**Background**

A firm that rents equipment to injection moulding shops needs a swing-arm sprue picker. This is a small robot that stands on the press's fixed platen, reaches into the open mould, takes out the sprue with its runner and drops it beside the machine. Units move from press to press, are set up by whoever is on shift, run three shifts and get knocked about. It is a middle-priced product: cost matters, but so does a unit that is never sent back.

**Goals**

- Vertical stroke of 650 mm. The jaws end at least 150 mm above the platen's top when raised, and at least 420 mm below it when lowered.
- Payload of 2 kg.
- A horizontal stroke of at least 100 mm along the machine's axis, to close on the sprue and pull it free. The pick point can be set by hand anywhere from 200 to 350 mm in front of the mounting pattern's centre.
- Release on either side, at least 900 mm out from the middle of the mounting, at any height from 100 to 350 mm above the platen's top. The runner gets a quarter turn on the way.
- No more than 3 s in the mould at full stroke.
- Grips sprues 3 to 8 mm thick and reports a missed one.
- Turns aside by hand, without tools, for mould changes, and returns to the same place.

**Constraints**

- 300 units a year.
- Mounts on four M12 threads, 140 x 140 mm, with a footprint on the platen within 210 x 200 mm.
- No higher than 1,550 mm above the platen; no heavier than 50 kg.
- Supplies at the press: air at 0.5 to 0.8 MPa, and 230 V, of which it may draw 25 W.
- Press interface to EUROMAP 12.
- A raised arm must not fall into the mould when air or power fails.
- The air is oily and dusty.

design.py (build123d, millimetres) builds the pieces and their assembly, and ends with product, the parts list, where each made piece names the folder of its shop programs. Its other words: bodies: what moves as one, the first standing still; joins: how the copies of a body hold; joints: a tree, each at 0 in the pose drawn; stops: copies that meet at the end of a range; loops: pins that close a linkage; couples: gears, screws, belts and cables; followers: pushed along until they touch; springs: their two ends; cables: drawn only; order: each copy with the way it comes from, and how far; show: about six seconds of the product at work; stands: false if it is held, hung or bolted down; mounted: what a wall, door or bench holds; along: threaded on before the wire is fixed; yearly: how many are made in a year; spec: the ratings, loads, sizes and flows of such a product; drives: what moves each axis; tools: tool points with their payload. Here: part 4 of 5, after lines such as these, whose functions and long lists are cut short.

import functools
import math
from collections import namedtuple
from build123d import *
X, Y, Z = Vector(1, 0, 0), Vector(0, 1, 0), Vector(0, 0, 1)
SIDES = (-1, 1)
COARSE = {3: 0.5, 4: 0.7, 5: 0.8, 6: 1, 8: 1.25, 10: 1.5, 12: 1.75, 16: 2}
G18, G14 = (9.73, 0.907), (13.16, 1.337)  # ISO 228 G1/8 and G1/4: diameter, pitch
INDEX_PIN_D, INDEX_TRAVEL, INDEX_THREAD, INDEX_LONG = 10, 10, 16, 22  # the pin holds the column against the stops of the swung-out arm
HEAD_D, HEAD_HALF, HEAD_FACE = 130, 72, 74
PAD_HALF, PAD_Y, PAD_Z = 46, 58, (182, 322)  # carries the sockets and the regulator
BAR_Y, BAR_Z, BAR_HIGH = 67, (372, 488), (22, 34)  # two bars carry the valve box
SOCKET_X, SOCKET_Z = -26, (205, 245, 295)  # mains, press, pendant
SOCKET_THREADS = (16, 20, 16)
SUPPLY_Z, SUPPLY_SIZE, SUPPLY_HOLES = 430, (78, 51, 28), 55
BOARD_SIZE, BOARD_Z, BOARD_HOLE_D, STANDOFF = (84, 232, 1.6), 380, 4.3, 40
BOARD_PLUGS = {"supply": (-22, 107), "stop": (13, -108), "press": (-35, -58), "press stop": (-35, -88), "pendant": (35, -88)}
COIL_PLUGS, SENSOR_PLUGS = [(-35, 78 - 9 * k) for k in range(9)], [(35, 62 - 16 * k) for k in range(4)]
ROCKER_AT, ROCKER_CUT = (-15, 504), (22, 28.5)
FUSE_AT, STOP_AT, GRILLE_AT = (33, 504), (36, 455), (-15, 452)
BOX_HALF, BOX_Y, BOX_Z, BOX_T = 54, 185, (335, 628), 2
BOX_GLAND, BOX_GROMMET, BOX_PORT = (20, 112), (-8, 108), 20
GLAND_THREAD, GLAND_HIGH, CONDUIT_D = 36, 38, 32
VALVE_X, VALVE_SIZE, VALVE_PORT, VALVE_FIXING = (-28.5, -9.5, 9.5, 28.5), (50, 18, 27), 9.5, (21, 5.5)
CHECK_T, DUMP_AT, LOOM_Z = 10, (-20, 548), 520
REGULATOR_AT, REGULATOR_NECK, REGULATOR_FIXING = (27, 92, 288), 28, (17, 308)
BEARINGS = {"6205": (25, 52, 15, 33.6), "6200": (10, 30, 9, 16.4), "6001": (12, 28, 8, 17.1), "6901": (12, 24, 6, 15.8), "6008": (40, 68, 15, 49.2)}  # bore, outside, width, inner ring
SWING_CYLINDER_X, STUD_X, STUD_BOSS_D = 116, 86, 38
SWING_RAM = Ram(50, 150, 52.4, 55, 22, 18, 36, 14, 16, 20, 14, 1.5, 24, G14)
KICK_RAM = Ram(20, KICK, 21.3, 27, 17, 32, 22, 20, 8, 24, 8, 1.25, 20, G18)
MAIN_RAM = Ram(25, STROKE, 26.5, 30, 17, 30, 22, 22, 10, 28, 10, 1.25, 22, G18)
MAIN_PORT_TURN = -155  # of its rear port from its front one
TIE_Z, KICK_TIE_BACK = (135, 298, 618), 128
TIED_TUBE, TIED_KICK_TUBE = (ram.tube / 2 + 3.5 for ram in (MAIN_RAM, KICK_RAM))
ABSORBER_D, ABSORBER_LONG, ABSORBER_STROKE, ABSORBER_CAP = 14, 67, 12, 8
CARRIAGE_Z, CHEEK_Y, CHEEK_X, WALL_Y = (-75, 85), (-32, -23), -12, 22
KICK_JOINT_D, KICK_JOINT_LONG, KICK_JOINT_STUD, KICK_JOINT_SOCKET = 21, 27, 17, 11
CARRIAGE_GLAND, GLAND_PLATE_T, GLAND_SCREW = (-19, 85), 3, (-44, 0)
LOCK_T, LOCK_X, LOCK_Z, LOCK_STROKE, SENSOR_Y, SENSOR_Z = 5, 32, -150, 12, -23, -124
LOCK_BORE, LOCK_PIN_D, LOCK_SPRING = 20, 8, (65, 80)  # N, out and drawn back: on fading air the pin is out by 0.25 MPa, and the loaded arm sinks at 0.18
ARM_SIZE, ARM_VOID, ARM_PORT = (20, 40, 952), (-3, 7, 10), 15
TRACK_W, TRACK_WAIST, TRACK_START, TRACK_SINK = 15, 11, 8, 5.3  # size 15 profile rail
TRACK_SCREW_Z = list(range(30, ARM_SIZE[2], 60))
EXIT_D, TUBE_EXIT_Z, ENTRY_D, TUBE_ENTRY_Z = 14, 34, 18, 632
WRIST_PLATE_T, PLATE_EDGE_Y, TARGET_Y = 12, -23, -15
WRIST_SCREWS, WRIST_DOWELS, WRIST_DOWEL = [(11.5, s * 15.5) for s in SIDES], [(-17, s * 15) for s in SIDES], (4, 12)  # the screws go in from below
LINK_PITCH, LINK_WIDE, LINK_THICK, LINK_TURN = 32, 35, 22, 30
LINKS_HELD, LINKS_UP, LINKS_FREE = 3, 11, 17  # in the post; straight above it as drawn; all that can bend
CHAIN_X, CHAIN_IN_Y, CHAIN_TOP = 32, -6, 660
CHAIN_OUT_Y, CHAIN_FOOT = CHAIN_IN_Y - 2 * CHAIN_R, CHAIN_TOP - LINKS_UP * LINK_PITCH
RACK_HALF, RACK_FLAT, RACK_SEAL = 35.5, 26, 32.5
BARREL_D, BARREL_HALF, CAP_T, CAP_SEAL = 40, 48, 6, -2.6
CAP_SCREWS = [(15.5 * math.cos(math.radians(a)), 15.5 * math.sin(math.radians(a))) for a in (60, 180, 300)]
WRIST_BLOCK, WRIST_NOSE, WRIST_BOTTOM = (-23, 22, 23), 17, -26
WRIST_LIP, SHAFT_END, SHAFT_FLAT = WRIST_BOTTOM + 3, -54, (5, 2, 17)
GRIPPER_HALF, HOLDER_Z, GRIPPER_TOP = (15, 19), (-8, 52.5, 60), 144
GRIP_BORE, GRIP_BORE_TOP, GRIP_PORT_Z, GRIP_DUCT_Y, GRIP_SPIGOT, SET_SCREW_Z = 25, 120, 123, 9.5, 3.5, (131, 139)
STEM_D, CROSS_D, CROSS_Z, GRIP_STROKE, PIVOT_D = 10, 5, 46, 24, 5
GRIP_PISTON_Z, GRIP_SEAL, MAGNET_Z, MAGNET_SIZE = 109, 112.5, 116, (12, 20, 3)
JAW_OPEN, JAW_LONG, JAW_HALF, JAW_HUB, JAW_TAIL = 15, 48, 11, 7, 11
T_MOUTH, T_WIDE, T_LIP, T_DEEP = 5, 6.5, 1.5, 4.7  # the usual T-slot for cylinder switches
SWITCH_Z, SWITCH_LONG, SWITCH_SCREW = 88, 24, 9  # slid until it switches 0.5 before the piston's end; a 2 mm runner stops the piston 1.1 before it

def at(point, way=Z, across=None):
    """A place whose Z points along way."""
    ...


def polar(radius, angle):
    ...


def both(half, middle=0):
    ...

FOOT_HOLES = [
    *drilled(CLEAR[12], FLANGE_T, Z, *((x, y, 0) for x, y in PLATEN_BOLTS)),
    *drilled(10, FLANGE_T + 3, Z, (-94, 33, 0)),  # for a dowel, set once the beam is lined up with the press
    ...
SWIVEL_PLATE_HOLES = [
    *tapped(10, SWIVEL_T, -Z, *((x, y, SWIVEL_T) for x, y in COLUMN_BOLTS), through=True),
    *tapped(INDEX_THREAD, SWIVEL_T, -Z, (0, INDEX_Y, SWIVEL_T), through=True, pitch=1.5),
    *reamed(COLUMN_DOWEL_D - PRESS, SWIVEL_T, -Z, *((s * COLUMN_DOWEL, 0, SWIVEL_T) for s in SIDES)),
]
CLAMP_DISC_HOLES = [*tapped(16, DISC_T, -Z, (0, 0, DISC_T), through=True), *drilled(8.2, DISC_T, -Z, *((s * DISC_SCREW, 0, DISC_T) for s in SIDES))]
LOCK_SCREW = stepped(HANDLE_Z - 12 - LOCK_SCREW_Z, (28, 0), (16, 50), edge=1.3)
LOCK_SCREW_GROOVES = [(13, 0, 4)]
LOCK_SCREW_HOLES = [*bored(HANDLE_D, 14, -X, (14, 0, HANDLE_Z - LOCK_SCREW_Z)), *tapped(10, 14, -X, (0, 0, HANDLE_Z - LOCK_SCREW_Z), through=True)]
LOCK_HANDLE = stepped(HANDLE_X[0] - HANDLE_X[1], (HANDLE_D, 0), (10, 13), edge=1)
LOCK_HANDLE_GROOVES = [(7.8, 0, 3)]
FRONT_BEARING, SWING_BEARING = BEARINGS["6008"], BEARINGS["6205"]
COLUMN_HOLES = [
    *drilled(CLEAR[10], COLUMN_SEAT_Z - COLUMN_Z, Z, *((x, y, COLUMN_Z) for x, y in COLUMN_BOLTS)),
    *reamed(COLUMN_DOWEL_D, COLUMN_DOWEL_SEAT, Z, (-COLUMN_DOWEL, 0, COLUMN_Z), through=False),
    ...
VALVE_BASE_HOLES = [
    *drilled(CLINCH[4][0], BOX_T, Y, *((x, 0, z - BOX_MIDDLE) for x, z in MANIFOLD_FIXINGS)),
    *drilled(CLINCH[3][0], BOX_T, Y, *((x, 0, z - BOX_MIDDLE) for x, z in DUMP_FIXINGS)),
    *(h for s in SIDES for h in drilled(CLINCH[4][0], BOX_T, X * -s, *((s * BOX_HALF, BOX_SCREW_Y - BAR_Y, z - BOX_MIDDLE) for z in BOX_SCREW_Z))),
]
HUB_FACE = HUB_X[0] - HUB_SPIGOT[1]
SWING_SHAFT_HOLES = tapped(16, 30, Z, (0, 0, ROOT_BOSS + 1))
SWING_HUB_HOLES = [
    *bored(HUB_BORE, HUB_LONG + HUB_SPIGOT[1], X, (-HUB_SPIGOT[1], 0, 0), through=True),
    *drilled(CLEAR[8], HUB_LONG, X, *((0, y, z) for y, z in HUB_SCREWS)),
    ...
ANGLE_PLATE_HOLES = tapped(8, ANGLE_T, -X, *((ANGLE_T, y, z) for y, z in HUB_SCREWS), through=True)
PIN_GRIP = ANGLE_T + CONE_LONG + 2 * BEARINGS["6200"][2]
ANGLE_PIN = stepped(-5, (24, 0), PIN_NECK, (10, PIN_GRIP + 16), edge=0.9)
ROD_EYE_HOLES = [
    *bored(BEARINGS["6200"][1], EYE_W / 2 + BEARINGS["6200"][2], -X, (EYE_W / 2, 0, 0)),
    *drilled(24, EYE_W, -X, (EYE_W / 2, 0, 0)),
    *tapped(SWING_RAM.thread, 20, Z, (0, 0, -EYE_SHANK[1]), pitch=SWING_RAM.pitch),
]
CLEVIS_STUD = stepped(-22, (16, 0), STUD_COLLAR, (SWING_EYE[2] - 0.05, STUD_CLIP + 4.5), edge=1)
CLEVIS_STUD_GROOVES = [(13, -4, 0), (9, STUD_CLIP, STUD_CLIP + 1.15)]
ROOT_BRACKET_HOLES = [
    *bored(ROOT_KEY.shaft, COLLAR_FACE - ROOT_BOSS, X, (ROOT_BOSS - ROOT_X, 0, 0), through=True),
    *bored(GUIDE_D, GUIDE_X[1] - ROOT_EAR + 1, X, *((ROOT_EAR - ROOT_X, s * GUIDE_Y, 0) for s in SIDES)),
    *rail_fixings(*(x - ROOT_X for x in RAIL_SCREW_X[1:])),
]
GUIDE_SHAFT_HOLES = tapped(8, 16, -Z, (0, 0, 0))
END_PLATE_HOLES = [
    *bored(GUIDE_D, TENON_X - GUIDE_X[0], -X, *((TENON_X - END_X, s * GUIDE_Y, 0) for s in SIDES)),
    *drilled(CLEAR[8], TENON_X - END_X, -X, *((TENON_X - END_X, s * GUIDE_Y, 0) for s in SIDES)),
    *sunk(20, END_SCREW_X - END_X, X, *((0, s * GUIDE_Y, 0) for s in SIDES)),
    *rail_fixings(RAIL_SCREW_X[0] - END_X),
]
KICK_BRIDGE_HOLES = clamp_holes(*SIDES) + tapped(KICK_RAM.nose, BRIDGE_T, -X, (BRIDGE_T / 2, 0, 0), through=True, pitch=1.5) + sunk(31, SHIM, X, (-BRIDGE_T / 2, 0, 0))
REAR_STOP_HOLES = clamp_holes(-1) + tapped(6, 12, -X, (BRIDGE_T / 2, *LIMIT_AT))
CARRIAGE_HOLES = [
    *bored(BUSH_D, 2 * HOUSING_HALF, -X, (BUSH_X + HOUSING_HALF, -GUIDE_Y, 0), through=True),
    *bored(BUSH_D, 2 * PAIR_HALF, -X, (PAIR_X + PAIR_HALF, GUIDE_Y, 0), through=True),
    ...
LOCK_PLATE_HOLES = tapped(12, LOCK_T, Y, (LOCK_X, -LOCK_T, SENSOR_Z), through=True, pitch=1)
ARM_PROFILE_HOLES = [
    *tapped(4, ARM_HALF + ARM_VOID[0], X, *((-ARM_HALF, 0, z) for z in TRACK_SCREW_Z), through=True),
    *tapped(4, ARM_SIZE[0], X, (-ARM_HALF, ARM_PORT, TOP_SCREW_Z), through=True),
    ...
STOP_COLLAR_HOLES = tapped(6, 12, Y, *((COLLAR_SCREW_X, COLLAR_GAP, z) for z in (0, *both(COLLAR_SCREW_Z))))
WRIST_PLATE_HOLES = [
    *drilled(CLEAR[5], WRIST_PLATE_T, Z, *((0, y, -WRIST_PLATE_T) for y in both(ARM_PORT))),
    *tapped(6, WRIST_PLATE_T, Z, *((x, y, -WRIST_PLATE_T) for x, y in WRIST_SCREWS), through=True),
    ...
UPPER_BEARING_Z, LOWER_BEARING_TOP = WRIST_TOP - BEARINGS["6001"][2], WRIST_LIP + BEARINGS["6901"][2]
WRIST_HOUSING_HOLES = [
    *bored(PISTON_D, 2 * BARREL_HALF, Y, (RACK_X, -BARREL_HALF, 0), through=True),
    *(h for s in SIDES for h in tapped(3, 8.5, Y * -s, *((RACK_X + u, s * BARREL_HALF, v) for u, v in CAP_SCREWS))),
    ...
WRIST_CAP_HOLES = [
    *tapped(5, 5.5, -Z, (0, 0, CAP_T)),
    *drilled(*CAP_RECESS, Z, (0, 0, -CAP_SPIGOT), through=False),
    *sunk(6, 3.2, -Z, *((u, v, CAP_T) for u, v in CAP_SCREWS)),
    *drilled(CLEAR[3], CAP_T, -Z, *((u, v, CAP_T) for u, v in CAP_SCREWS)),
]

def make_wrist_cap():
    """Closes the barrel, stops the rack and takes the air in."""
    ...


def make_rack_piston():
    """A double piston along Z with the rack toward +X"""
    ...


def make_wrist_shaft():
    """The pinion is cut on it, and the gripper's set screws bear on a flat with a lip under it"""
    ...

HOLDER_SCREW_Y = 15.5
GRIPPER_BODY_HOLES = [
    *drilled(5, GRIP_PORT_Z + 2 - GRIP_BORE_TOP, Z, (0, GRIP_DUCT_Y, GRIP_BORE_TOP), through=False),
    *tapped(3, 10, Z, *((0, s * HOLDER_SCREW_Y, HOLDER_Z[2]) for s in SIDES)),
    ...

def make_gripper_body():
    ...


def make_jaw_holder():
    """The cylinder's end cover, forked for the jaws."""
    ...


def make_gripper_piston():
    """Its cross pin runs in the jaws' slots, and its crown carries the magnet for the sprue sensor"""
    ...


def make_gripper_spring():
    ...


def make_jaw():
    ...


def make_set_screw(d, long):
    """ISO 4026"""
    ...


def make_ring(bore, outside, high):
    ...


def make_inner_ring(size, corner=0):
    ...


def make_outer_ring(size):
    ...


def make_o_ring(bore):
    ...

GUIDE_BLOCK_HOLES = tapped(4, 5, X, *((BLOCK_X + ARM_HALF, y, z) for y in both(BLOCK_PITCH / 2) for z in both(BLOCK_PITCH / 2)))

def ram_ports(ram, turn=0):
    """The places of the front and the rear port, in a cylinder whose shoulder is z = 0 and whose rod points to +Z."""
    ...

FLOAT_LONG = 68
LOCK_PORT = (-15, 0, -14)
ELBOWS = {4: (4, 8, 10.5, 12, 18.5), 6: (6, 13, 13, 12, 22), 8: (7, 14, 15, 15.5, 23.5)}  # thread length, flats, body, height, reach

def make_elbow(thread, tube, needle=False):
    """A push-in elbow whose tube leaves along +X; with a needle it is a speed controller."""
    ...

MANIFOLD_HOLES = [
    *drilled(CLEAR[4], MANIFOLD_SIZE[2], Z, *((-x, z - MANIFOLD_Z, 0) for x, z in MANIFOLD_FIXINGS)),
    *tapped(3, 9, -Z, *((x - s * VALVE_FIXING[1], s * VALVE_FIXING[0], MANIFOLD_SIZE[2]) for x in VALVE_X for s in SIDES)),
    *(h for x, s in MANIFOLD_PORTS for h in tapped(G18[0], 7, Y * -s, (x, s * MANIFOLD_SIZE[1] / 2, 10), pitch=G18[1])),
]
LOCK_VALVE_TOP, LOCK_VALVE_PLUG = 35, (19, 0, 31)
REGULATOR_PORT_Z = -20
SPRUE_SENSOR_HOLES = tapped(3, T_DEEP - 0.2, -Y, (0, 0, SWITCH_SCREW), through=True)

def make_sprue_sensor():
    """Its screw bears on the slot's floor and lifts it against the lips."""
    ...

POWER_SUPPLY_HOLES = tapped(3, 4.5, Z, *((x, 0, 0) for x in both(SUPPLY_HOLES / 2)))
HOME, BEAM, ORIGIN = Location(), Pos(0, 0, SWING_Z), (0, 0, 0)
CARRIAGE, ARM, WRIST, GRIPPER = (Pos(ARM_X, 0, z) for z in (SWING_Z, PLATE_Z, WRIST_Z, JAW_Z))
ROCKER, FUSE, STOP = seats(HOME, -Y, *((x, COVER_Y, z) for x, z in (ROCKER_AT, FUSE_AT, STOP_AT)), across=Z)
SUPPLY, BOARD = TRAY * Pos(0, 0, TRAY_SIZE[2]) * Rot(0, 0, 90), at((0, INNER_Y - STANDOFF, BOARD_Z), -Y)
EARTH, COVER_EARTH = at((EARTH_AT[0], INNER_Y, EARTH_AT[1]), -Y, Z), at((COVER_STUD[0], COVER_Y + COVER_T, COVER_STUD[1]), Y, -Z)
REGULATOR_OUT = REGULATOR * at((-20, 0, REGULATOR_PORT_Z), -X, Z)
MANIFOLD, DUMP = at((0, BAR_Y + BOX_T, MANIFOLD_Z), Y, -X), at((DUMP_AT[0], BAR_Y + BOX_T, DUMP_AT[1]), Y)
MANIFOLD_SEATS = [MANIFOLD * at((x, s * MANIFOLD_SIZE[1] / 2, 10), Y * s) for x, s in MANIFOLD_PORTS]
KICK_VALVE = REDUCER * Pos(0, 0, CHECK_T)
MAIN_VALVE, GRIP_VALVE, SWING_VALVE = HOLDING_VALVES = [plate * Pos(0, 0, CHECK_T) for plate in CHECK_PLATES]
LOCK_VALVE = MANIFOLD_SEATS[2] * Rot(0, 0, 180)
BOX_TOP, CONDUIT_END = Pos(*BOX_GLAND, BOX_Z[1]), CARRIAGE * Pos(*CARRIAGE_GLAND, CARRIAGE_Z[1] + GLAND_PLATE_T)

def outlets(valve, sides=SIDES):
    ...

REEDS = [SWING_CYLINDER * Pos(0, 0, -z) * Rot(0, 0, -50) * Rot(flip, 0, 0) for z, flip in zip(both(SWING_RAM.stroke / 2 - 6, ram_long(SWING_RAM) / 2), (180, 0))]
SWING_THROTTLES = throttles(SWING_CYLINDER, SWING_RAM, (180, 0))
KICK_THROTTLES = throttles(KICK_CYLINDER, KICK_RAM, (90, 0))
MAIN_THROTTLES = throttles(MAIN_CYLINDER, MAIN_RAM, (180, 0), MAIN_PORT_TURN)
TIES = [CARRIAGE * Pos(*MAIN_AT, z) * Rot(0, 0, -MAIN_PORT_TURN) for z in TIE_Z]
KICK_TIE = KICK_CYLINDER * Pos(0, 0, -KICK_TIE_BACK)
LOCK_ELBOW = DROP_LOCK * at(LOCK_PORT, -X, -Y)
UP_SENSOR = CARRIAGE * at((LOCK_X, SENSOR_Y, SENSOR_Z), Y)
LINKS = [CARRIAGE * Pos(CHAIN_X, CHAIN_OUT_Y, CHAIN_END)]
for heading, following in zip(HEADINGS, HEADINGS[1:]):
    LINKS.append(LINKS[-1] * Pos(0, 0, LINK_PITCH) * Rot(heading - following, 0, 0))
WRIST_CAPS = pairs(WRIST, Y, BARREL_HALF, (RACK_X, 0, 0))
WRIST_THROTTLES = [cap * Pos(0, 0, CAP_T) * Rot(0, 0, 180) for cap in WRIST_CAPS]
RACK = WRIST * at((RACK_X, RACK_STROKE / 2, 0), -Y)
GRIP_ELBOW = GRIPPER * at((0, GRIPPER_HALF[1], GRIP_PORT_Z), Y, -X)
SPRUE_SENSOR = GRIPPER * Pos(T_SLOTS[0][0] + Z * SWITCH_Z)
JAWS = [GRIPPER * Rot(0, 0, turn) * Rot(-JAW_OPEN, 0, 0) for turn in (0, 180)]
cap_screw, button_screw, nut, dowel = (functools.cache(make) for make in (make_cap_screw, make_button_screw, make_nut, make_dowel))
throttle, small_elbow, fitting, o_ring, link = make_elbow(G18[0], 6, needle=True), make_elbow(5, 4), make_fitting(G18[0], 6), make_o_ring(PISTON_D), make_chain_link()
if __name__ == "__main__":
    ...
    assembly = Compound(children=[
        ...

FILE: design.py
        *[WRIST * at((x, y, WRIST_BOTTOM), -Z) * cap_screw(6, 70) for x, y in WRIST_SCREWS],  # Wrist screw
        *[place * make_wrist_cap() for place in WRIST_CAPS],  # Wrist cap
        *[place * Pos(0, 0, CAP_SEAL) * o_ring for place in WRIST_CAPS],  # Cap seal
        *[place * Pos(u, v, CAP_T - 3.2) * cap_screw(3, 10) for place in WRIST_CAPS for u, v in CAP_SCREWS],  # Cap screw
        *[place * make_elbow(5, 4, needle=True) for place in WRIST_THROTTLES],  # Wrist throttle
        RACK * make_rack_piston(),  # Rack piston-1
        *[RACK * Pos(0, 0, z) * o_ring for z in both(RACK_SEAL)],  # Rack seal
        WRIST * make_wrist_shaft(),  # Wrist shaft-1
        WRIST * Pos(0, 0, UPPER_BEARING_Z) * make_outer_ring("6001"),  # Upper bearing outer-1
        WRIST * Pos(0, 0, UPPER_BEARING_Z) * make_inner_ring("6001"),  # Upper bearing inner-1
        WRIST * Pos(0, 0, WRIST_LIP) * make_outer_ring("6901"),  # Lower bearing outer-1
        WRIST * Pos(0, 0, WRIST_LIP) * make_inner_ring("6901"),  # Lower bearing inner-1

        GRIPPER * make_gripper_body(),  # Gripper body-1
        *[GRIPPER * at((0, -SHAFT_FLAT[0] - 10, z), -Y) * make_set_screw(5, 10) for z in SET_SCREW_Z],  # Set screw
        GRIP_ELBOW * small_elbow,  # Grip elbow-1
        GRIPPER * make_gripper_piston(),  # Gripper piston-1
        GRIPPER * Pos(0, 0, GRIP_SEAL) * make_o_ring(GRIP_BORE),  # Piston seal-1
        GRIPPER * Pos(0, 0, MAGNET_Z) * make_ring(*MAGNET_SIZE),  # Piston magnet-1
        GRIPPER * Pos(0, 0, HOLDER_Z[2] + GRIP_SPIGOT) * make_gripper_spring(),  # Gripper spring-1
        GRIPPER * at((-JAW_HALF, 0, CROSS_Z), X) * dowel(CROSS_D, 2 * JAW_HALF),  # Cross pin-1
        GRIPPER * make_jaw_holder(),  # Jaw holder-1
        *[GRIPPER * at((0, y, HOLDER_Z[1]), -Z) * cap_screw(3, 16) for y in both(HOLDER_SCREW_Y)],  # Holder screw
        GRIPPER * at((-GRIPPER_HALF[0], 0, 0), X) * dowel(PIVOT_D, 2 * GRIPPER_HALF[0]),  # Pivot pin-1
        *[place * make_jaw() for place in JAWS],  # Jaw
        SPRUE_SENSOR * make_sprue_sensor(),  # Sprue sensor-1
        SPRUE_SENSOR * at((0, 4 - T_DEEP, SWITCH_SCREW), Y) * make_set_screw(3, 4),  # Sensor screw-1
    ])


# ---------------------------------------------------------------- Tubes and wires

def xyz(point):
    return [round(v, 5) for v in point]


def spots(frame, *points):
    return [(frame * Pos(*point)).position for point in points]


def route(body, radius, *corners):
    """Points (body, place, heading) along straight runs whose corners are rounded."""
    corners = [Vector(c) for c in corners]
    ways = [(b - a).normalized() for a, b in zip(corners, corners[1:])]
    points = [(body, corners[0], ways[0])]
    for corner, before, after in zip(corners[1:], ways, ways[1:]):
        setback = radius * math.tan(math.radians(before.get_angle(after)) / 2)
        points += [(body, corner - before * setback, before), (body, corner + after * setback, after)]
    return [*points, (body, corners[-1], ways[-1])]


def backward(points):
    return [(body, place, -way) for body, place, way in reversed(points)]


def beside(points, side, along, across):
    """The same way, shifted toward side and across it."""
    normals = [side.cross(way).normalized() for _, _, way in points]
    return [(body, place + way.cross(normal) * along + normal * across, way) for (body, place, way), normal in zip(points, normals)]


def from_fitting(place, tube, lead):
    return spots(place, (0, 0, tube + 11), (0, 0, tube + 13 + lead))


def from_elbow(place, tube, lead):
    high, reach = ELBOWS[tube][3:]
    return spots(place, (reach - 2, 0, high), (reach + lead, 0, high))


def cable(d, *ways, finish="black rubber"):
    return {"d": d, "finish": finish, "through": [[body, xyz(place), xyz(way)] for points in ways for body, place, way in points]}


BEND = {2.4: 8, 3: 10, 4: 13, 5: 16, 6: 18.2, 8: 25}  # radius for each diameter
LINK_BODIES = ["carriage", *(f"chain link {k + 1}" for k in range(LINKS_FREE)), "arm"]
CONDUIT = [  # leans to the far side, long enough for the full swing at the longest reach
    ("column", BOX_TOP.position + Z * 30, Z),
    ("column", Vector(44, 199, 780), Vector(0.3, 0.9, 0.4).normalized()),
    ("beam", Vector(0, 338, 860), Vector(-0.8, 0.45, 0.35).normalized()),
    ("carriage", CONDUIT_END.position + Vector(34, 42, 115), Vector(-1, -1, -1.1).normalized()),
    ("carriage", CONDUIT_END.position + Z * 30, -Z),
]
SLEEVE = route("carriage", 36, *spots(CARRIAGE, (-40, 62, 34), (-58, 30, 27), (-58, -42, 27), (-12, -84, 80), (CHAIN_X, CHAIN_OUT_Y, 79), (CHAIN_X, CHAIN_OUT_Y, 178)))
CHAIN_WAY = [(body, (place * Pos(0, 0, LINK_PITCH / 2)).position, place.z_axis.direction) for body, place in zip(LINK_BODIES, LINKS[LINKS_HELD - 1:])]
ARM_ENTRY = route("arm", 16, *spots(ARM, (24, 0, TUBE_ENTRY_Z + 60), (24, 0, TUBE_ENTRY_Z + 11), (2, 0, TUBE_ENTRY_Z - 4), (2, 0, TUBE_ENTRY_Z - 40)))
ARM_EXIT = route("arm", 16, *spots(ARM, (1.5, 4, TUBE_EXIT_Z + 60), (1.5, 4, TUBE_EXIT_Z), (1.5, -18, TUBE_EXIT_Z)))


def over_conduit(d, angle, source, dip, *target):
    """From the valve box through the conduit, where it lies at angle, down to dip over the swing axis, and on to the target."""
    x, y = polar(9.5, angle)
    return [
        *route("column", BEND[d], *source, *spots(BOX_TOP, (-x, y, -32), (-x, y, 5))),
        *beside(CONDUIT, Y, y, -x),
        *route("carriage", BEND[d], *spots(CARRIAGE * Pos(*CARRIAGE_GLAND), (x, y, CARRIAGE_Z[1] + 8), (x, y, dip)), *target),
    ]


def rising(start):
    """From a valve's outlet up the valve box."""
    return [*start, Vector(start[1].X, start[1].Y, 535)]


def to_wrist(d, angle, source, seat, *target):
    """On through sleeve, chain and arm, where the four lie two by two."""
    u, v = (2.1 * s for s in seat)
    sleeve, leaving = beside(SLEEVE + CHAIN_WAY, X, u, v), beside(ARM_EXIT, X, u, v)
    (_, mouth, way), (_, end, _) = sleeve[0], leaving[-1]
    return [*over_conduit(d, angle, source, 44, mouth - way * 12, mouth - way * 3), *sleeve, *beside(ARM_ENTRY, Y, v, -u), *leaving,
            *route("arm", BEND[d], end - Y * 2, end - Y * (20 + u), *target)]


def to_kick(outlet, lead, angle, x, *target):
    """With a hanging loop for the kick."""
    down = over_conduit(6, angle, rising(from_fitting(outlet, 6, lead)), 48, *spots(CARRIAGE, (x, 16, 42), (x, 16, -30), (x, 10, -88), (x, 49, -88), (x, 49, -60)))
    return down + route("bridge", BEND[6], *spots(CARRIAGE, (x, 49, 10), (x, 49, -25 - x)), *target)


def from_board(plug, angle):
    """From a plug round the board's edge and through the port into the valve box."""
    (x, z), edge = polar(7.5, angle), math.copysign(56, plug[0])
    return [*spots(BOARD, (*plug, BOARD_SIZE[2]), (*plug, 24), (edge, plug[1], 24)), (edge, 30, 466), (x, 34, BAR_Z[1] + z), (x, 91, BAR_Z[1] + z)]


def to_coil(valve, side):
    """Down from the loom, beside the valve's fittings, to its upper or lower coil."""
    turn, plug = spots(valve * Pos(side * (VALVE_SIZE[0] / 2 + 22), 0, VALVE_SIZE[2] + 10), (0, 0, 16), ORIGIN)
    lane = plug.X + math.copysign(VALVE_X[2], plug.X)
    return [(lane, turn.Y, LOOM_Z), (lane, turn.Y, plug.Z + 22), turn, plug]


def to_plug(name, shift=0):
    x, y = BOARD_PLUGS[name]
    return spots(BOARD, (x + shift, y, 31), (x + shift, y, BOARD_SIZE[2]))


def through_floor(x, y):
    return spots(Pos(*BOX_GROMMET, BOX_Z[0]), (x, y, 22), (x, y, -30))


def wire(colour, *corners):
    return cable(2.4, route("column", BEND[2.4], *corners), finish=f"{colour} plastic")


def terminal(k):
    """Of the supply: -2 and -1 give 24 V, 0 is earth, 1 and 2 take the mains."""
    return spots(SUPPLY, (SUPPLY_SIZE[0] / 2 - 8, 7.62 * k, 34), (SUPPLY_SIZE[0] / 2 - 8, 7.62 * k, 15))


def mains_pin(x):
    return [(SOCKET_X + x, PAD_Y - 10, SOCKET_Z[0]), (SOCKET_X + x, 24, SOCKET_Z[0])]


COIL_WAYS = [
    *(to_coil(valve, side) for valve, sides in ((MAIN_VALVE, SIDES), (GRIP_VALVE, SIDES), (KICK_VALVE, [1]), (SWING_VALVE, SIDES)) for side in sides),
    spots(LOCK_VALVE * Pos(*LOCK_VALVE_PLUG), (0, 0, 29), ORIGIN),
    spots(DUMP * Pos(VALVE_SIZE[0] / 2 + 22, 0, VALVE_SIZE[2] + 10), (0, DUMP_AT[1] - LOOM_Z, 16), (0, 0, 16), ORIGIN),
]
WRIST_FEEDS = [rising(spots(place, (4.5, 0, 21), (4.5, 0, lead))) for place, lead in zip(outlets(SWING_VALVE), (45, 38))]
SENSOR_LEADS = [from_board(plug, 42 - 28 * k) for k, plug in enumerate(SENSOR_PLUGS)]

# Rails. Mains: 100 to 240 V, 0.5 A, from the lowest socket through the T 1 A fuse and both poles of the rocker to the supply; earth to the column's own screw.
#   24 V, 1.1 A: supply to board plug J1. 5 V, 0.1 A: regulator on the board. Valve rail, for K1 to K12 and the coils (0.1 A each, six at most at a time): 24 V through
#   the stop button (J2), the pendant's stop (J18), and the press's stop and guard contacts (J17) in series. The second contacts of both buttons break the press's own stop loop (J17).
#   Air, 0.5 to 0.8 MPa: inlet, filter regulator, soft-start shut-off valve, manifold; the kick's valve gets 0.35 MPa through its reducer plate.
# Stop or power cut: the manifold is vented, the 5/3 valves centre, and their check plates trap the air of vertical, swing, wrist and grip, which so stay where they are; the drop lock falls in.
# Start: "up" and the swing's last side are on before the shut-off valve, so these cylinders fill through its needle and creep home, the arm latching past the drop lock; only then is that drawn.
# Outputs, each a relay and a two-core lead: K1, J3 arm up; K2, J4 arm down; K3, J5 grip; K4, J6 release; K5, J7 kick; K6, J8 swing out and K7, J9 swing in, each with the wrist;
#   K8, J10 drop lock; K9, J11 shut-off valve.
# Inputs, each an optocoupler and a three-core lead: J12 arm up (conduit); J13 jaws shut empty, that is sprue missed (conduit, chain, arm); J14 swung out and J15 swung in (reed switches).
# Press, to EUROMAP 12, J16 and J17 to the middle socket: K10 to K12 free mould, cycle and ejector; four inputs. In series with K10 lie the force-guided K13 or K14,
#   which the arm-up and the swung-out sensor pull in without the processor. Pendant, J18 to the top socket: 24 V, RS-485 and its two stop contacts.
CABLES = [
    cable(CONDUIT_D, CONDUIT),
    cable(11, SLEEVE),
    # Air supply
    cable(8, route("column", BEND[8], *from_elbow(REGULATOR_OUT, 8, 8), *spots(Pos(*BOX_GROMMET), (0, -4.5, 322), (0, -4.5, 350)), (-44, 99, 376), (-44, 110, 425), (-44, 110, 497),
                   *reversed(from_elbow(outlets(DUMP)[0], 8, 9)))),
    cable(8, route("column", BEND[8], *from_elbow(outlets(DUMP)[1], 8, 15.8), *reversed(from_fitting(MANIFOLD_SEATS[3], 8, 15.8)))),
    # Swing; the upper tube's wider loop follows the cylinder to the end of the near slot
    *(cable(6, route("column", BEND[6], *spots(outlet, (-4, 0, 21), (-4, 0, lead), (-4, run, lead)), *through_floor(x, 3), (60, y, z)),
            backward(route("swing cylinder", BEND[6], *from_elbow(throttle, 6, 45), (SWING_CYLINDER_X, y - 10, z), (85, y - 4, z))))
      for outlet, lead, run, x, y, z, throttle in zip(outlets(SWING_VALVE), (41.5, 48), (43, 67), (-3.2, 3.2), (165, 135), (299, 290), SWING_THROTTLES)),
    # Kick
    cable(6, to_kick(outlets(KICK_VALVE)[0], 27, 140, -70, *reversed(from_elbow(KICK_THROTTLES[0], 6, 30)))),
    cable(6, to_kick(outlets(KICK_VALVE)[1], 19, 100, -78, *spots(CARRIAGE, (-140, 30, 36)), *spots(KICK_TIE, (TIED_KICK_TUBE, 0, 50), (TIED_KICK_TUBE, 0, -8)),
                     *reversed(from_elbow(KICK_THROTTLES[1], 6, 7)))),
    # Vertical
    cable(6, over_conduit(6, 320, rising(from_fitting(outlets(MAIN_VALVE)[0], 6, 27)), 62, *reversed(from_elbow(MAIN_THROTTLES[0], 6, 22)))),
    cable(6, over_conduit(6, 180, rising(from_fitting(outlets(MAIN_VALVE)[1], 6, 19)), 54,
                          *spots(TIES[0], (TIED_TUBE, 0, 54 - TIE_Z[0]), (TIED_TUBE, 0, TIE_Z[-1] - TIE_Z[0] + 9)), *reversed(from_elbow(MAIN_THROTTLES[1], 6, 6)))),
    cable(4, over_conduit(4, 212, [*spots(LOCK_VALVE, (0, 0, LOCK_VALVE_TOP - 2), (0, 0, LOCK_VALVE_TOP + 12)), (21, 126, 534)], 42, *spots(CARRIAGE, (-68, 30, 32), (-68, -20, 32), (-68, -20, -84)),
                          *reversed(from_elbow(LOCK_ELBOW, 4, 40)))),
    # Wrist and gripper
    cable(4, to_wrist(4, 0, WRIST_FEEDS[0], (1, 1), *spots(ARM, (-46, -50, 22)), *reversed(from_elbow(WRIST_THROTTLES[0], 4, 17)))),
    cable(4, to_wrist(4, 30, WRIST_FEEDS[1], (1, -1), *spots(ARM, (-40, -36, 14), (-44, 0, -20)), *reversed(from_elbow(WRIST_THROTTLES[1], 4, 17)))),
    cable(4, to_wrist(4, 60, rising(from_fitting(outlets(GRIP_VALVE)[1], 4, 20)), (-1, 1), *spots(ARM, (-34, -32, 12), (-58, 4, -45), (-58, 8, -70))),
          backward(route("gripper", BEND[4], *from_elbow(GRIP_ELBOW, 4, 18), *spots(GRIPPER, (-39, 32, GRIP_PORT_Z + 20))))),
    # Sensors
    cable(3, over_conduit(3, 238, [*SENSOR_LEADS[0], (10, 128, 535)], 40, *spots(CARRIAGE, (-73, 30, 30), (-73, -25, 30), (-73, -25, -86), (5, -84, -104)),
                          *spots(UP_SENSOR, (0, 0, -58), (0, 0, -42)))),
    cable(3, to_wrist(3, 280, [*SENSOR_LEADS[1], (15, 128, 535)], (-1, -1), *spots(ARM, (-32, -30, 8), (-53, 2, -45), (-52, 14, -72))),
          backward(route("gripper", BEND[3], *spots(SPRUE_SENSOR, (0, -2, -SWITCH_LONG / 2), (0, -2, -24), (-12, 18, -22), (-32, 6, 22))))),
    *(cable(3, route("column", BEND[3], *lead, (49, y, 474), (49, y, 366), *through_floor(x, -1.8), (60, 142, z)),
            backward(route("swing cylinder", BEND[3], *spots(reed, (SWING_RAM.tube / 2 + 4, 0, 13), (SWING_RAM.tube / 2 + 4, 0, 30)), (125, 132, z), (85, 139, z))))
      for lead, reed, x, y, z in zip(SENSOR_LEADS[2:], REEDS, (-6.8, 6.8), (100, 95), (308, 296))),
    # Valve coils
    *(cable(3, route("column", BEND[3], *from_board(plug, 70 + 27.5 * k), (2 + k, 92, LOOM_Z), *way)) for k, (plug, way) in enumerate(zip(COIL_PLUGS, COIL_WAYS))),
    # Mains and earth
    wire("brown", *mains_pin(2.6), (50, -40, 230), (50, -40, FUSE_AT[1] - 20), *spots(FUSE, (0, 0, -50), (0, 0, -30))),
    wire("brown", *spots(FUSE, (0, 5, -26), (0, 22, -26), (0, 22, -45)), *spots(ROCKER, (0, -5.5, -45), (0, -5.5, -26))),
    wire("blue", *mains_pin(-2.6), (-50, -40, 230), (-50, -40, ROCKER_AT[1]), *spots(ROCKER, (0, 5.5, -50), (0, 5.5, -26))),
    *(wire(colour, *spots(ROCKER, (10, y, -26), (10, y, -104)), *terminal(k)) for colour, y, k in (("brown", -5.5, 1), ("blue", 5.5, 2))),
    wire("green", *mains_pin(0), *spots(EARTH, (34, 22, 18), (34, 0, 2.3), (17, 0, 2.3))),
    wire("green", *spots(EARTH, (17, 0, 2.3), (50, 0, 2.3)), (0, 14, 380), *terminal(0)),
    wire("green", *spots(EARTH, (17, 0, 2.3), (30, 0, 2.3), (30, 8, 22), (-8, 8, 26)), *spots(COVER_EARTH, (10, -30, 60), (10, 0, 24), (25, 0, 15), (25, 0, 2.3), (17, 0, 2.3))),
    # 24 V, stop button, pendant and press
    *(wire(colour, *reversed(terminal(k)), (-7.62 * k, 14, 508), (-22, -20, 508), *to_plug("supply", shift)) for colour, k, shift in (("red", -1, -1.25), ("black", -2, 1.25))),
    *(wire("red", *spots(STOP, (0, -shift, -28), (0, -shift, -55)), *to_plug("stop", shift)) for shift in (*both(1.25), *both(3.75))),
    cable(5, route("column", BEND[5], (SOCKET_X, PAD_Y - 10, SOCKET_Z[2]), (SOCKET_X, 22, SOCKET_Z[2]), (54, 22, 310), (54, -23, 335), *to_plug("pendant")), finish="grey plastic"),
    *(cable(d, route("column", BEND[d], (SOCKET_X + x, PAD_Y - 10, SOCKET_Z[1]), (SOCKET_X + x, y, SOCKET_Z[1]), *to_plug(plug)), finish="grey plastic")
      for d, x, y, plug in ((6, 3, -30, "press"), (5, -3, -20, "press stop"))),
]


# ---------------------------------------------------------------- Product

def thread(d, pitch, start, end, male=False):
    """From start to end: points, or heights on the piece's Z axis."""
    start, end = ([0, 0, p] if isinstance(p, (int, float)) else xyz(p) for p in (start, end))
    return {"male": male, "d": d, "pitch": pitch, "from": start, "to": end}


def stud(d, pitch, start, end):
    return thread(d, pitch, start, end, male=True)


def taps(holes):
    return [thread(h.d, h.pitch, h.at, h.at + h.way * h.depth) for h in holes if h.kind == "tapped"]


def made(name, material, finish, holes=(), *studs):
    threads = [*taps(holes), *studs]
    return {name: {"folder": name.lower().replace(" ", "_"), "material": material, "finish": finish, **({"threads": threads} if threads else {})}}


def bought(name, what, material, finish, grams, *threads, **more):
    return {name: {"bought": what, "material": material, "finish": finish, "grams": grams, **({"threads": list(threads)} if threads else {}), **more}}


def air_cylinder(name, ram, grams, eye=False, turn=0):
    more, nose = ("air cushions, rear eye, ", []) if eye else ("rear port turned to order, " * bool(turn), [stud(ram.nose, 1.5, 0, ram.nose_long)])
    what = f"round air cylinder {ram.bore} x {ram.stroke}, magnetic piston, {more}{push(ram.bore, 0.6):.0f} N at 6 bar"
    ports = [thread(*ram.port, port.position, (port * Pos(0, 0, -6)).position) for port in ram_ports(ram, turn)]
    return (bought(f"{name} cylinder", what, "aluminium", "stainless steel", grams[0], *nose, *ports)
            | bought(f"{name} rod", what, "steel", "chrome", grams[1], stud(ram.thread, ram.pitch, ram.neck, ram.neck + ram.thread_long)))


def push(bore, pressure, rod_d=0):
    return pressure * math.pi * (bore ** 2 - rod_d ** 2) / 4


ALLOY, EXTRUSION, CAST_ALLOY = "aluminium 6061-T6", "aluminium 6063-T6", "aluminium A356"
MILD, SHEET, S355, C45, TOUGH = "mild steel S235", "steel DC01", "structural steel S355", "steel C45", "alloy steel 42CrMo4"
WHITE, BLACKENED, ZINC, BRIGHT, BLACK = "white paint", "blackened steel", "zinc steel", "aluminium", "black plastic"
CHAIN = f"closed cable chain {LINK_THICK - 4} x {LINK_WIDE - 10}, pitch {LINK_PITCH}, with end brackets"
GUIDE = f"profile rail and carriage 15, standard, {ARM_SIZE[2] - TRACK_START} long, 11.4 kN"
DEEP_GROOVE = "deep groove ball bearing 6008-2Z/C3, 40 x 68 x 15, 17.8 kN, 11.6 kN static"
INDEX_PLUNGER = f"index plunger M{INDEX_THREAD}x1.5, hardened pin {INDEX_PIN_D}, travel {INDEX_TRAVEL}, no rest position"
CLAMPING_LEVER = "adjustable clamping lever M6 x 20, lever 63 mm, zinc"
ROCKER_SWITCH = "lit rocker switch 31 x 25, cut-out 28.5 x 22, 2-pole, 16 A, 230 V"
SHOCK_ABSORBER = "hydraulic shock absorber M14x1.5, stroke 12, 15 J, spring return, built-in end stop"
LOCK_UNIT = f"pin air cylinder {LOCK_BORE} x {LOCK_STROKE}, spring extended, {LOCK_SPRING[0]} to {LOCK_SPRING[1]} N, with pull knob"
THROTTLE, SMALL_ELBOW = "one-way flow control elbow {}, {} mm tube, meter-out, 10 bar", "push-in elbow M5, 4 mm tube, swivelling, 10 bar"
VALVE_TAPS = [thread(*G18, (x, 0, VALVE_SIZE[2]), (x, 0, VALVE_SIZE[2] - 8)) for x in both(VALVE_PORT)]

SCREWS = {
    "Column screw": "ISO4762 M10x25", "Cover screw": "ISO7380 M4x8", "Supply screw": "ISO10642 M3x6",
    "Board screw": "ISO7380 M4x8", "Earth screw": "ISO7380 M4x8", "Regulator screw": "ISO4762 M4x10", "Box screw": "ISO7380 M5x12",
    "Manifold screw": "ISO4762 M4x30", "Valve screw": "ISO4762 M3x45", "Stack screw": "ISO4762 M3x45", "Shut-off screw": "ISO4762 M3x35", "Hood screw": "ISO7380 M4x6",
    "Hub clamp screw": "ISO4762 M8x50", "Hub screw": "ISO4762 M8x30", "Root screw": "ISO4017 M16x40", "Guide screw": "ISO4762 M8x30",
    "Beam screw": "ISO7380 M6x16", "Block screw": "ISO4762 M4x12", "Gland screw": "ISO4762 M5x10", "Lock plate screw": "ISO4762 M6x14",
    "Chain arm screw": "ISO4762 M6x14", "Post screw": "ISO7380 M4x12", "Chain screw": "ISO7380 M4x8", "Rail screw": "ISO4762 M4x16",
    "Top screw": "ISO4762 M4x10", "Bracket screw": "ISO4762 M4x10", "Arm screw": "ISO4762 M5x20", "Target screw": "ISO4762 M8x10",
    "Wrist screw": "ISO4762 M6x70", "Cap screw": "ISO4762 M3x10", "Set screw": "ISO4026 M5x10", "Holder screw": "ISO4762 M3x16",
    "Sensor screw": "ISO4026 M3x4", "Bonding screw": "ISO4762 M8x12", "Tray screw": "ISO7380 M4x10", "Collar screw": "ISO4762 M6x25",
}
STANDARD = {
    "Stop pin": "ISO2338 10x20", "Rail dowel": "ISO2338 10x20", "Column dowel": "ISO2338 6x16", "Wrist dowel": "ISO2338 4x12", "Lock washer": "ISO7089 M16", "Stud clip": "DIN6799 9",
    "Manifold nut": "CLINCH M4", "Hood nut": "CLINCH M4", "Shut-off nut": "CLINCH M3",
    "Index nut": "ISO4035 M16x1.5", "Pin nut": "ISO7040 M10", "Swing rod nut": "ISO4035 M14x1.5", "Kick rod nut": "ISO4035 M8",
    "Main rod nut": "ISO4035 M10x1.25", "Absorber nut": "ISO4035 M14x1.5", "Post nut": "ISO4032 M4", "Chain nut": "ISO4032 M4",
    "Earth stud": "STUD M4x10", "Earth nut": "ISO4032 M4", "Cap seal": "ORING 16x2", "Rack seal": "ORING 16x2", "Piston seal": "ORING 21x2",
    **{f"{name} bearing {ring}": f"BEARING {size}" for name, size in zip(("Swing", "Eye", "Upper", "Lower"), BEARINGS) for ring in ("inner", "outer")},
}
PIECES = {
    **made("Foot", "cast iron", WHITE, FOOT_HOLES),

    **made("Swivel plate", C45, BLACKENED, SWIVEL_PLATE_HOLES),
    **made("Clamp disc", C45, BLACKENED, CLAMP_DISC_HOLES),
    **made("Lock screw", C45, ZINC, LOCK_SCREW_HOLES, stud(16, COARSE[16], LOCK_SCREW_GROOVES[0][2], LOCK_SCREW[-1][1])),
    **made("Lock handle", C45, ZINC, [], stud(10, COARSE[10], LOCK_HANDLE_GROOVES[0][2], LOCK_HANDLE[-1][1])),
    **made("Column", CAST_ALLOY, WHITE, COLUMN_HOLES),
    **made("Control cover", SHEET, WHITE),
    **made("Valve base", SHEET, WHITE, VALVE_BASE_HOLES),
    **made("Valve cover", SHEET, WHITE),
    **made("Regulator bracket", SHEET, ZINC),
    **made("Supply tray", SHEET, ZINC),
    **made("Main board", "FR4", "green"),
    **made("Swing shaft", TOUGH, BLACKENED, SWING_SHAFT_HOLES, stud(SWING_BEARING[0], 1.5, HEAD_FACE, HUB_FACE)),
    **made("End washer", C45, BLACKENED),
    **made("Swing hub", ALLOY, WHITE, SWING_HUB_HOLES),
    **made("Angle plate", S355, WHITE, ANGLE_PLATE_HOLES),
    **made("Angle pin", TOUGH, BLACKENED, [], stud(10, COARSE[10], PIN_GRIP - 1, ANGLE_PIN[-1][1])),
    **made("Pin cone", C45, ZINC),
    **made("Rod eye", ALLOY, BRIGHT, ROD_EYE_HOLES),
    **made("Clevis stud", C45, BLACKENED, [], stud(16, COARSE[16], CLEVIS_STUD[0][1], CLEVIS_STUD_GROOVES[0][1])),
    **made("Root bracket", CAST_ALLOY, WHITE, ROOT_BRACKET_HOLES),
    **made("Beam rail", EXTRUSION, BRIGHT),
    **made("Guide shaft", "hardened shaft steel", "chrome", GUIDE_SHAFT_HOLES),
    **made("End plate", ALLOY, WHITE, END_PLATE_HOLES),
    **made("Kick bridge", ALLOY, BRIGHT, KICK_BRIDGE_HOLES),
    **made("Rear stop", ALLOY, BRIGHT, REAR_STOP_HOLES),
    **made("Clamp plate", S355, BLACKENED),
    **made("Carriage", CAST_ALLOY, WHITE, CARRIAGE_HOLES),
    **made("Bush spacer", ALLOY, BRIGHT),
    **made("Gland plate", S355, WHITE),
    **made("Lock plate", MILD, "nickel", LOCK_PLATE_HOLES),
    **made("Chain arm", S355, WHITE),
    **made("Chain post", S355, WHITE),
    **made("Arm profile", EXTRUSION, BRIGHT, ARM_PROFILE_HOLES),
    **made("Stop collar", TOUGH, "nickel", STOP_COLLAR_HOLES),
    **made("Collar jaw", TOUGH, "nickel"),
    **made("Chain bracket", SHEET, WHITE),
    **made("Wrist plate", ALLOY, BRIGHT, WRIST_PLATE_HOLES),
    **made("Wrist housing", ALLOY, "grey anodised aluminium", WRIST_HOUSING_HOLES),
    **made("Wrist cap", ALLOY, "grey anodised aluminium", WRIST_CAP_HOLES),
    **made("Rack piston", "brass C360", "brass"),
    **made("Wrist shaft", C45, BLACKENED),
    **made("Gripper body", ALLOY, "grey anodised aluminium", GRIPPER_BODY_HOLES),
    **made("Jaw holder", ALLOY, "#6e6456 anodised aluminium"),
    **made("Gripper piston", "stainless steel 303", "stainless steel"),
    **made("Gripper spring", "spring steel", "steel"),
    **made("Jaw", TOUGH, "nickel"),
    **{name: {"bought": size, "finish": BLACKENED} for name, size in SCREWS.items()},
    **{name: {"bought": size} for name, size in STANDARD.items()},
    **bought("Disc screw", "shoulder screw 8 x 16, M6, ISO 7379, 12.9", "steel", BLACKENED, 13.5, stud(6, 1, -2.6, -11)),
    **bought("Shipping screw", "socket head cap screw M8 x 40, threaded to the head, 12.9", "steel", BLACKENED, 20, stud(8, COARSE[8], 0, -40)),
    **bought("Index body", INDEX_PLUNGER, "steel", ZINC, 30, stud(INDEX_THREAD, 1.5, 0, -INDEX_LONG)),
    **bought("Index pin", INDEX_PLUNGER, "steel", "black", 40),
    **bought("Front bearing outer", DEEP_GROOVE, "steel", "steel", 120),
    **bought("Front bearing inner", DEEP_GROOVE, "steel", "steel", 72),
    **bought("Head circlip", "bore circlip DIN 472 52 x 2, groove 55 x 2.15", "spring steel", BLACKENED, 9, flexible=True),
    **bought("Eye circlip", "bore circlip DIN 472 30 x 1.2, groove 31.4 x 1.3", "spring steel", BLACKENED, 2, flexible=True),
    **bought("Bush circlip", "shaft circlip DIN 471 32 x 1.5, for the bush's groove 30.5 x 1.6", "spring steel", BLACKENED, 4, flexible=True),
    **bought("Housing circlip", "bore circlip DIN 472 32 x 1.2, groove 33.7 x 1.3", "spring steel", BLACKENED, 2.3, flexible=True),
    **bought("Shaft nut", "slotted lock nut DIN 981 KM5, M25x1.5", "steel", "steel", 28, thread(SWING_BEARING[0], 1.5, 0, 7)),
    **bought("Root key", "parallel key DIN6885 A 12 x 8 x 32, steel C45", C45, "steel", 22),
    **bought("Hub key", "parallel key DIN6885 A 6 x 6 x 28, steel C45", C45, "steel", 7),
    **bought("Pin shim", "shim ring 10 x 16 x 1, steel, DIN 988", "steel", "steel", 1),
    **bought("Lock shim", "shim rings 17 x 24, pack of 1 mm, steel, DIN 988", "steel", "steel", 2),
    **bought("Nose shim", "shim rings 22 x 30, pack of 1 mm, steel, DIN 988", "steel", "steel", 2.5),
    **bought("Column washer", "ribbed lock washer M10, 10.5 x 16 x 1.5", "spring steel", BLACKENED, 1.3),
    **bought("Earth washer", "serrated lock washer DIN 6798 A 4.3", "spring steel", ZINC, 0.1),
    **bought("Cross pin", "hardened dowel pin ISO 8734, 5 x 22", "steel", "steel", 3.4),
    **bought("Pivot pin", "hardened dowel pin ISO 8734, 5 x 30", "steel", "steel", 4.6),
    **bought("Limit post", "male-female hexagon standoff M6 x 45 + 8, 10 across flats, steel", "steel", ZINC, 30, stud(6, 1, 0, -8)),
    **bought("Lock cylinder nut", "cylinder nose nut M16x1.5, hexagon 22, 5 thick", "steel", ZINC, 8, thread(16, 1.5, 0, 5)),
    **bought("Lever stud", CLAMPING_LEVER, "mild steel", BLACKENED, 18.5, stud(6, 1, 0, -20)),
    **bought("Lever handle", CLAMPING_LEVER, "zinc", "#f0581e paint", 60),
    **bought("Tension lever", "tension lever M6 x 25 with ball end, 39 long", "steel", "nickel", 34, stud(6, 1, 0, -25)),
    **bought("Ball bush", "linear ball bush 20 x 32 x 80, long, 1400 N", "steel", "steel", 180),
    **bought("Short bush", "linear ball bush 20 x 32 x 42, standard, 882 N", "steel", "steel", 87),
    **bought("Guide rail", GUIDE, "steel", "stainless steel", 1370),
    **bought("Guide block", GUIDE, "steel", "steel", 180, *taps(GUIDE_BLOCK_HOLES)),
    **bought("Chain link", CHAIN, "PA6-GF30", BLACK, 12),
    **bought("Chain fixed end", CHAIN, "PA6-GF30", BLACK, 8),
    **bought("Chain moving end", CHAIN, "PA6-GF30", BLACK, 8),
    **air_cylinder("Swing", SWING_RAM, (800, 430), eye=True),
    **air_cylinder("Kick", KICK_RAM, (150, 100)),
    **air_cylinder("Main", MAIN_RAM, (480, 480), turn=MAIN_PORT_TURN),
    **bought("Floating joint", "floating joint M10x1.25 for a cylinder rod", "steel", ZINC, 150, stud(10, MAIN_RAM.pitch, 0, -WRIST_PLATE_T), thread(10, MAIN_RAM.pitch, FLOAT_LONG, FLOAT_LONG - 18)),
    **bought("Kick joint", "floating joint M8x1.25 for a cylinder rod", "steel", ZINC, 50, stud(KICK_RAM.thread, KICK_RAM.pitch, 0, -KICK_JOINT_STUD),
             thread(KICK_RAM.thread, KICK_RAM.pitch, KICK_JOINT_LONG, KICK_JOINT_LONG - KICK_JOINT_SOCKET)),
    **bought("Absorber", SHOCK_ABSORBER, "steel", BLACKENED, 62, stud(ABSORBER_D, 1.5, -ABSORBER_CAP, -ABSORBER_CAP - ABSORBER_LONG)),
    **bought("Absorber plunger", SHOCK_ABSORBER, "steel", "chrome", 8),
    **bought("Lock cylinder", LOCK_UNIT, "aluminium", "grey paint", 55, stud(16, 1.5, 0, 10), thread(5, 0.8, LOCK_PORT, Vector(LOCK_PORT) + X * 4.2)),
    **bought("Lock pin", LOCK_UNIT, "steel", "black", 50),
    **bought("Filter regulator", "filter regulator G1/4 with gauge, 0.5 to 8.5 bar", "aluminium", "dark grey paint", 220, stud(REGULATOR_NECK, 1.5, 0, 12),
             *(thread(*G14, (s * 20, 0, REGULATOR_PORT_Z), (s * 11, 0, REGULATOR_PORT_Z)) for s in SIDES)),
    **bought("Regulator nut", "panel ring nut M28x1.5", "acetal (POM)", BLACK, 4, thread(REGULATOR_NECK, 1.5, 0, 8)),
    **bought("Manifold", "valve manifold, 4 stations, G1/8", "aluminium", BRIGHT, 260, *taps(MANIFOLD_HOLES)),
    **bought("Check plate", "double pilot check plate for a manifold valve, with manual release, 10 bar", "aluminium", BRIGHT, 35),
    **bought("Reducer plate", "pressure reducer plate for a manifold valve, relieving, preset to 3.5 bar, 10 bar inlet", "aluminium", BRIGHT, 40),
    **bought("Double valve", "pneumatic solenoid valve 5/3, exhaust centre, two coils, G1/8, 24 V DC 2.5 W", "aluminium", BRIGHT, 170, *VALVE_TAPS),
    **bought("Single valve", "pneumatic solenoid valve 5/2, G1/8, 24 V DC 2.5 W", "aluminium", BRIGHT, 120, *VALVE_TAPS),
    **bought("Grip valve", "pneumatic solenoid valve 5/3, exhaust centre, two coils, one outlet blanked, G1/8, 24 V DC 2.5 W", "aluminium", BRIGHT, 170, VALVE_TAPS[1]),
    **bought("Lock valve", "screw-in pneumatic solenoid valve 3/2, normally shut, G1/8 to 4 mm tube, 24 V DC 1 W", "aluminium", BRIGHT, 45, stud(*G18, 0, -6)),
    **bought("Shut-off valve", "pneumatic soft-start and dump solenoid valve 3/2, in line, G1/8, 24 V DC 2.5 W", "aluminium", BRIGHT, 155, *VALVE_TAPS),
    **bought("Silencer", "sintered silencer G1/8", "brass", "brass", 9, stud(*G18, 0, -6)),
    **bought("Air inlet", "compact push-in stud G1/4, 8 mm tube, 10 bar", "brass", "nickel", 16, stud(*G14, 0, -6)),
    **bought("Supply fitting", "push-in pneumatic fitting G1/8, 8 mm tube, straight, 10 bar", "brass", "nickel", 13, stud(*G18, 0, -6)),
    **bought("Valve fitting", "push-in pneumatic fitting G1/8, 6 mm tube, straight, 10 bar", "brass", "nickel", 10, stud(*G18, 0, -6)),
    **bought("Small fitting", "push-in pneumatic fitting G1/8, 4 mm tube, straight, 10 bar", "brass", "nickel", 9, stud(*G18, 0, -6)),
    **bought("Branch fitting", "push-in Y fitting G1/8, 6 and 4 mm tubes, 10 bar", "brass", BLACK, 14, stud(*G18, 0, -6)),
    **bought("Regulator elbow", "push-in elbow G1/4, 8 mm tube, swivelling, 10 bar", "brass", BLACK, 20, stud(*G14, 0, -7)),
    **bought("Shut-off elbow", "push-in elbow G1/8, 8 mm tube, swivelling, 10 bar", "brass", BLACK, 16, stud(*G18, 0, -7)),
    **bought("Swing throttle", THROTTLE.format("G1/4", 6), "brass", BLACK, 30, stud(*G14, 0, -6)),
    **{k: v for name in ("Kick", "Main") for k, v in bought(f"{name} throttle", THROTTLE.format("G1/8", 6), "brass", BLACK, 18, stud(*G18, 0, -6)).items()},
    **bought("Wrist throttle", THROTTLE.format("M5", 4), "brass", BLACK, 9, stud(5, 0.8, 0, -4)),
    **{k: v for name in ("Lock", "Grip") for k, v in bought(f"{name} elbow", SMALL_ELBOW, "brass", BLACK, 5, stud(5, 0.8, 0, -4)).items()},
    **bought("Conduit gland", "straight gland M36x1.5 for 32 mm corrugated conduit", "PA6", BLACK, 28, stud(GLAND_THREAD, 1.5, 0, -11)),
    **bought("Gland nut", "gland lock nut M36x1.5", "PA6", BLACK, 4, thread(GLAND_THREAD, 1.5, 0, 6)),
    **{k: v for name in ("Tube", "Kick") for k, v in bought(f"{name} tie", "cable tie 4.8 x 200, nylon, 220 N", "PA6", BLACK, 1, flexible=True).items()},
    **bought("Hole plug", "rubber blanking plug for a 12 mm hole", "rubber", "black rubber", 1),
    **bought("Exit grommet", "rubber sleeve grommet for a 14 mm hole, 10 long", "rubber", "black rubber", 1),
    **bought("Entry grommet", "rubber sleeve grommet for an 18 mm hole, 3 long", "rubber", "black rubber", 1),
    **bought("Column grommet", "closed rubber grommet for a 25 mm hole, 7 mm wall", "rubber", "light grey rubber", 6),
    **bought("Box grommet", "rubber grommet for a 25 mm hole, 25 x 19, 2 mm panel", "rubber", "black rubber", 3),
    **bought("Mains switch", ROCKER_SWITCH, "PA6", BLACK, 10),
    **bought("Switch rocker", ROCKER_SWITCH, "PC", "red plastic", 3),
    **bought("Fuse holder", "panel fuse holder 5 x 20 with fuse T 1 A, 250 V", "PA6", BLACK, 6, stud(12, 1, 0, -12)),
    **bought("Fuse nut", "thin panel nut M12x1, hexagon 14, 2 thick, brass", "brass", "nickel", 1, thread(12, 1, 0, 2)),
    **bought("Stop button", "emergency stop button 16 mm, latching, 2 NC, 24 V 3 A", "PA6", "red plastic", 14, stud(16, 1, 0, -15)),
    **bought("Button nut", "thin panel nut M16x1, hexagon 19, 2.5 thick, brass", "brass", "nickel", 2, thread(16, 1, 0, 2.5)),
    **bought("Power supply", "enclosed power supply 24 V 25 W, 1.1 A, 78 x 51 x 28", "aluminium", BRIGHT, 170, *taps(POWER_SUPPLY_HOLES)),
    **bought("Standoff", "male-female hexagon standoff M4 x 40 + 8, 7 across flats, brass", "brass", "brass", 14, stud(4, 0.7, 0, -8), thread(4, 0.7, STANDOFF, STANDOFF - 8)),
    **bought("Earth lug", "one-piece crimp ring lug M4, 0.75 to 2.5 mm2", "copper", "tin", 1),
    **bought("Mains socket", "circular connector M12 S, 2 pins and earth, panel, front mount, 630 V, 16 A", "brass", "nickel", 22, stud(16, 1.5, 0, -10)),
    **bought("Press socket", "M23 panel socket, 19 poles, M20x1.5 fixing, 100 V, 8 A", "brass", "nickel", 45, stud(SOCKET_THREADS[1], 1.5, 0, -10)),
    **bought("Signal socket", "M12 panel socket, 8 poles, A coded, M16x1.5 fixing, 30 V, 2 A", "brass", "nickel", 20, stud(16, 1.5, 0, -10)),
    **bought("Reed switch", "cylinder reed switch 24 V 50 mA", "PA6", BLACK, 8),
    **bought("Switch band", "reed switch band clamp for a 50 mm cylinder", "stainless steel 304", "stainless steel", 5, flexible=True),
    **bought("Arm-up sensor", "inductive proximity switch M12x1, 4 mm, 24 V DC", "brass", "#f0581e plastic", 28, stud(12, 1, 0, -32)),
    **bought("Sensor nut", "thin panel nut M12x1, hexagon 17, 4 thick, brass", "brass", "nickel", 4, thread(12, 1, 0, 4)),
    **bought("Sprue sensor", "solid-state magnetic cylinder switch for a T-slot, repeats to 0.1 mm, 24 V DC", "PBT-GF30", BLACK, 2, *taps(SPRUE_SENSOR_HOLES)),
    **bought("Piston magnet", "neodymium ring magnet 20 x 12 x 3, N35, axial", "steel", "nickel", 4.5),
}
COUNTS = {
    **dict.fromkeys((
        "Disc screw", "Earth lug", "Switch band", "Column dowel", "Supply screw", "Regulator screw", "Manifold screw", "Silencer", "Double valve", "Valve screw",
        "Branch fitting", "Shut-off screw", "Shut-off elbow", "Short bush", "Housing circlip", "Bush circlip", "Eye bearing inner",
        "Eye bearing outer", "Swing throttle", "Reed switch", "Guide shaft", "Guide screw", "Beam rail", "Kick throttle", "Guide block",
        "Main throttle", "Lock plate screw", "Chain arm screw", "Post screw", "Post nut", "Collar screw", "Bracket screw", "Arm screw", "Wrist cap",
        "Wrist screw", "Wrist dowel", "Cap seal", "Wrist throttle", "Rack seal", "Set screw", "Holder screw", "Tray screw", "Earth washer", "Manifold nut", "Shut-off nut"), 2),
    **dict.fromkeys(("Column screw", "Column washer", "Hood nut", "Cover screw", "Box screw", "Valve fitting", "Hood screw"), 4),
    "Hub screw": 3, "Tube tie": len(TIE_Z), "Standoff": 6, "Rail dowel": 6, "Board screw": 6, "Cap screw": 6, "Check plate": 3, "Stack screw": 6, "Block screw": 8, "Beam screw": 12, "Rail screw": len(TRACK_SCREW_Z),
}


def numbered(name, first, last):
    return [f"{name}-{k}" for k in range(first, last + 1)]


def copies(*names):
    """A piece's name stands for all its copies."""
    return [copy for name in names for copy in (numbered(name, 1, COUNTS.get(name, 1)) if name in PIECES else [name])]


BODIES = {
    "foot": copies("Foot", "Stop pin", "Disc screw", "Clamp disc", "Lock shim", "Lock washer", "Bonding screw"),
    "swivel lock": copies("Lock screw", "Lock handle"),
    "index pin": copies("Index pin"),
    "column": copies(
        "Swivel plate", "Index body", "Index nut", "Column", "Column dowel", "Column screw", "Column grommet", "Shipping screw", "Control cover",
        "Cover screw", "Mains switch", "Switch rocker", "Fuse holder", "Fuse nut", "Stop button", "Button nut", "Power supply", "Supply screw", "Standoff",
        "Main board", "Board screw", "Earth lug", "Earth screw", "Earth stud", "Earth nut", "Mains socket", "Press socket", "Signal socket", "Regulator bracket", "Regulator screw", "Filter regulator",
        "Regulator nut", "Air inlet", "Regulator elbow", "Valve base", "Box screw", "Box grommet", "Manifold", "Manifold screw", "Silencer", "Supply fitting",
        "Lock valve", "Check plate", "Reducer plate", "Double valve", "Single valve", "Grip valve", "Valve screw", "Stack screw", "Valve fitting", "Small fitting", "Branch fitting", "Shut-off valve", "Shut-off screw",
        "Shut-off elbow", "Conduit gland-1", "Gland nut-1", "Valve cover", "Hood screw", "Front bearing outer", "Swing bearing outer", "Head circlip", "Clevis stud", "Stud clip",
        "Column washer", "Supply tray", "Tray screw", "Earth washer", "Manifold nut", "Shut-off nut", "Hood nut"),
    "swing cylinder": copies("Swing cylinder", "Swing throttle", "Reed switch", "Switch band"),
    "swing rod": copies("Swing rod", "Swing rod nut", "Rod eye", "Eye bearing outer", "Eye circlip"),
    "beam": copies(
        "Swing shaft", "Front bearing inner", "Swing bearing inner", "Shaft nut", "Root key", "Hub key", "Swing hub", "Hub clamp screw", "Hub screw", "Angle plate",
        "Angle pin", "Pin cone", "Pin shim", "Pin nut", "Eye bearing inner", "Root bracket", "End washer", "Root screw", "Guide shaft", "End plate",
        "Guide screw", "Rail dowel", "Beam rail", "Beam screw"),
    "bridge": copies("Kick bridge", "Clamp plate-1", "Clamp plate-2", "Kick cylinder", "Nose shim-1", "Kick throttle", "Kick tie", "Absorber-1", "Absorber nut-1"),
    "rear stop": copies("Rear stop", "Limit post", "Clamp plate-3", "Absorber-2", "Absorber nut-2"),
    **{f"lever {k}": [f"Lever stud-{k}", f"Lever handle-{k}"] for k in (1, 2, 3)},
    **{f"plunger {k}": [f"Absorber plunger-{k}"] for k in (1, 2, 3, 4)},
    "carriage": copies(
        "Carriage", "Kick rod", "Kick rod nut", "Kick joint", "Ball bush", "Bush circlip", "Short bush", "Bush spacer", "Housing circlip",
        "Guide block", "Block screw", "Main cylinder", "Nose shim-2", "Main throttle", "Tube tie",
        "Absorber-3", "Absorber-4", "Absorber nut-3", "Absorber nut-4", "Gland plate", "Gland screw", "Conduit gland-2", "Gland nut-2", "Lock plate",
        "Lock plate screw", "Lock cylinder", "Lock cylinder nut", "Lock elbow", "Arm-up sensor", "Sensor nut", "Chain arm", "Chain arm screw", "Chain post", "Post screw", "Post nut",
        "Chain fixed end", *numbered("Chain link", 1, LINKS_HELD), *numbered("Chain screw", 1, 2), *numbered("Chain nut", 1, 2)),
    "drop lock": copies("Lock pin"),
    **{body: [f"Chain link-{LINKS_HELD + k}"] for k, body in enumerate(LINK_BODIES[1:-1], 1)},
    "arm": copies(
        "Arm profile", "Guide rail", "Rail screw", "Top screw", "Hole plug", "Exit grommet", "Entry grommet", "Chain bracket", "Bracket screw", "Chain moving end", *numbered("Chain screw", 3, 4),
        *numbered("Chain nut", 3, 4), "Wrist plate", "Arm screw", "Target screw", "Floating joint", "Main rod", "Main rod nut", "Wrist housing", "Wrist screw",
        "Wrist dowel", "Wrist cap", "Cap seal", "Cap screw", "Wrist throttle", "Upper bearing outer", "Lower bearing outer"),
    "collar": copies("Stop collar", "Collar jaw"),
    **{f"collar screw {k}": [f"Collar screw-{k}"] for k in (1, 2)},
    "collar lever": copies("Tension lever"),
    "rack": copies("Rack piston", "Rack seal"),
    "gripper": copies("Wrist shaft", "Upper bearing inner", "Lower bearing inner", "Gripper body", "Set screw", "Grip elbow", "Gripper spring", "Jaw holder",
                      "Holder screw", "Pivot pin", "Sprue sensor", "Sensor screw"),
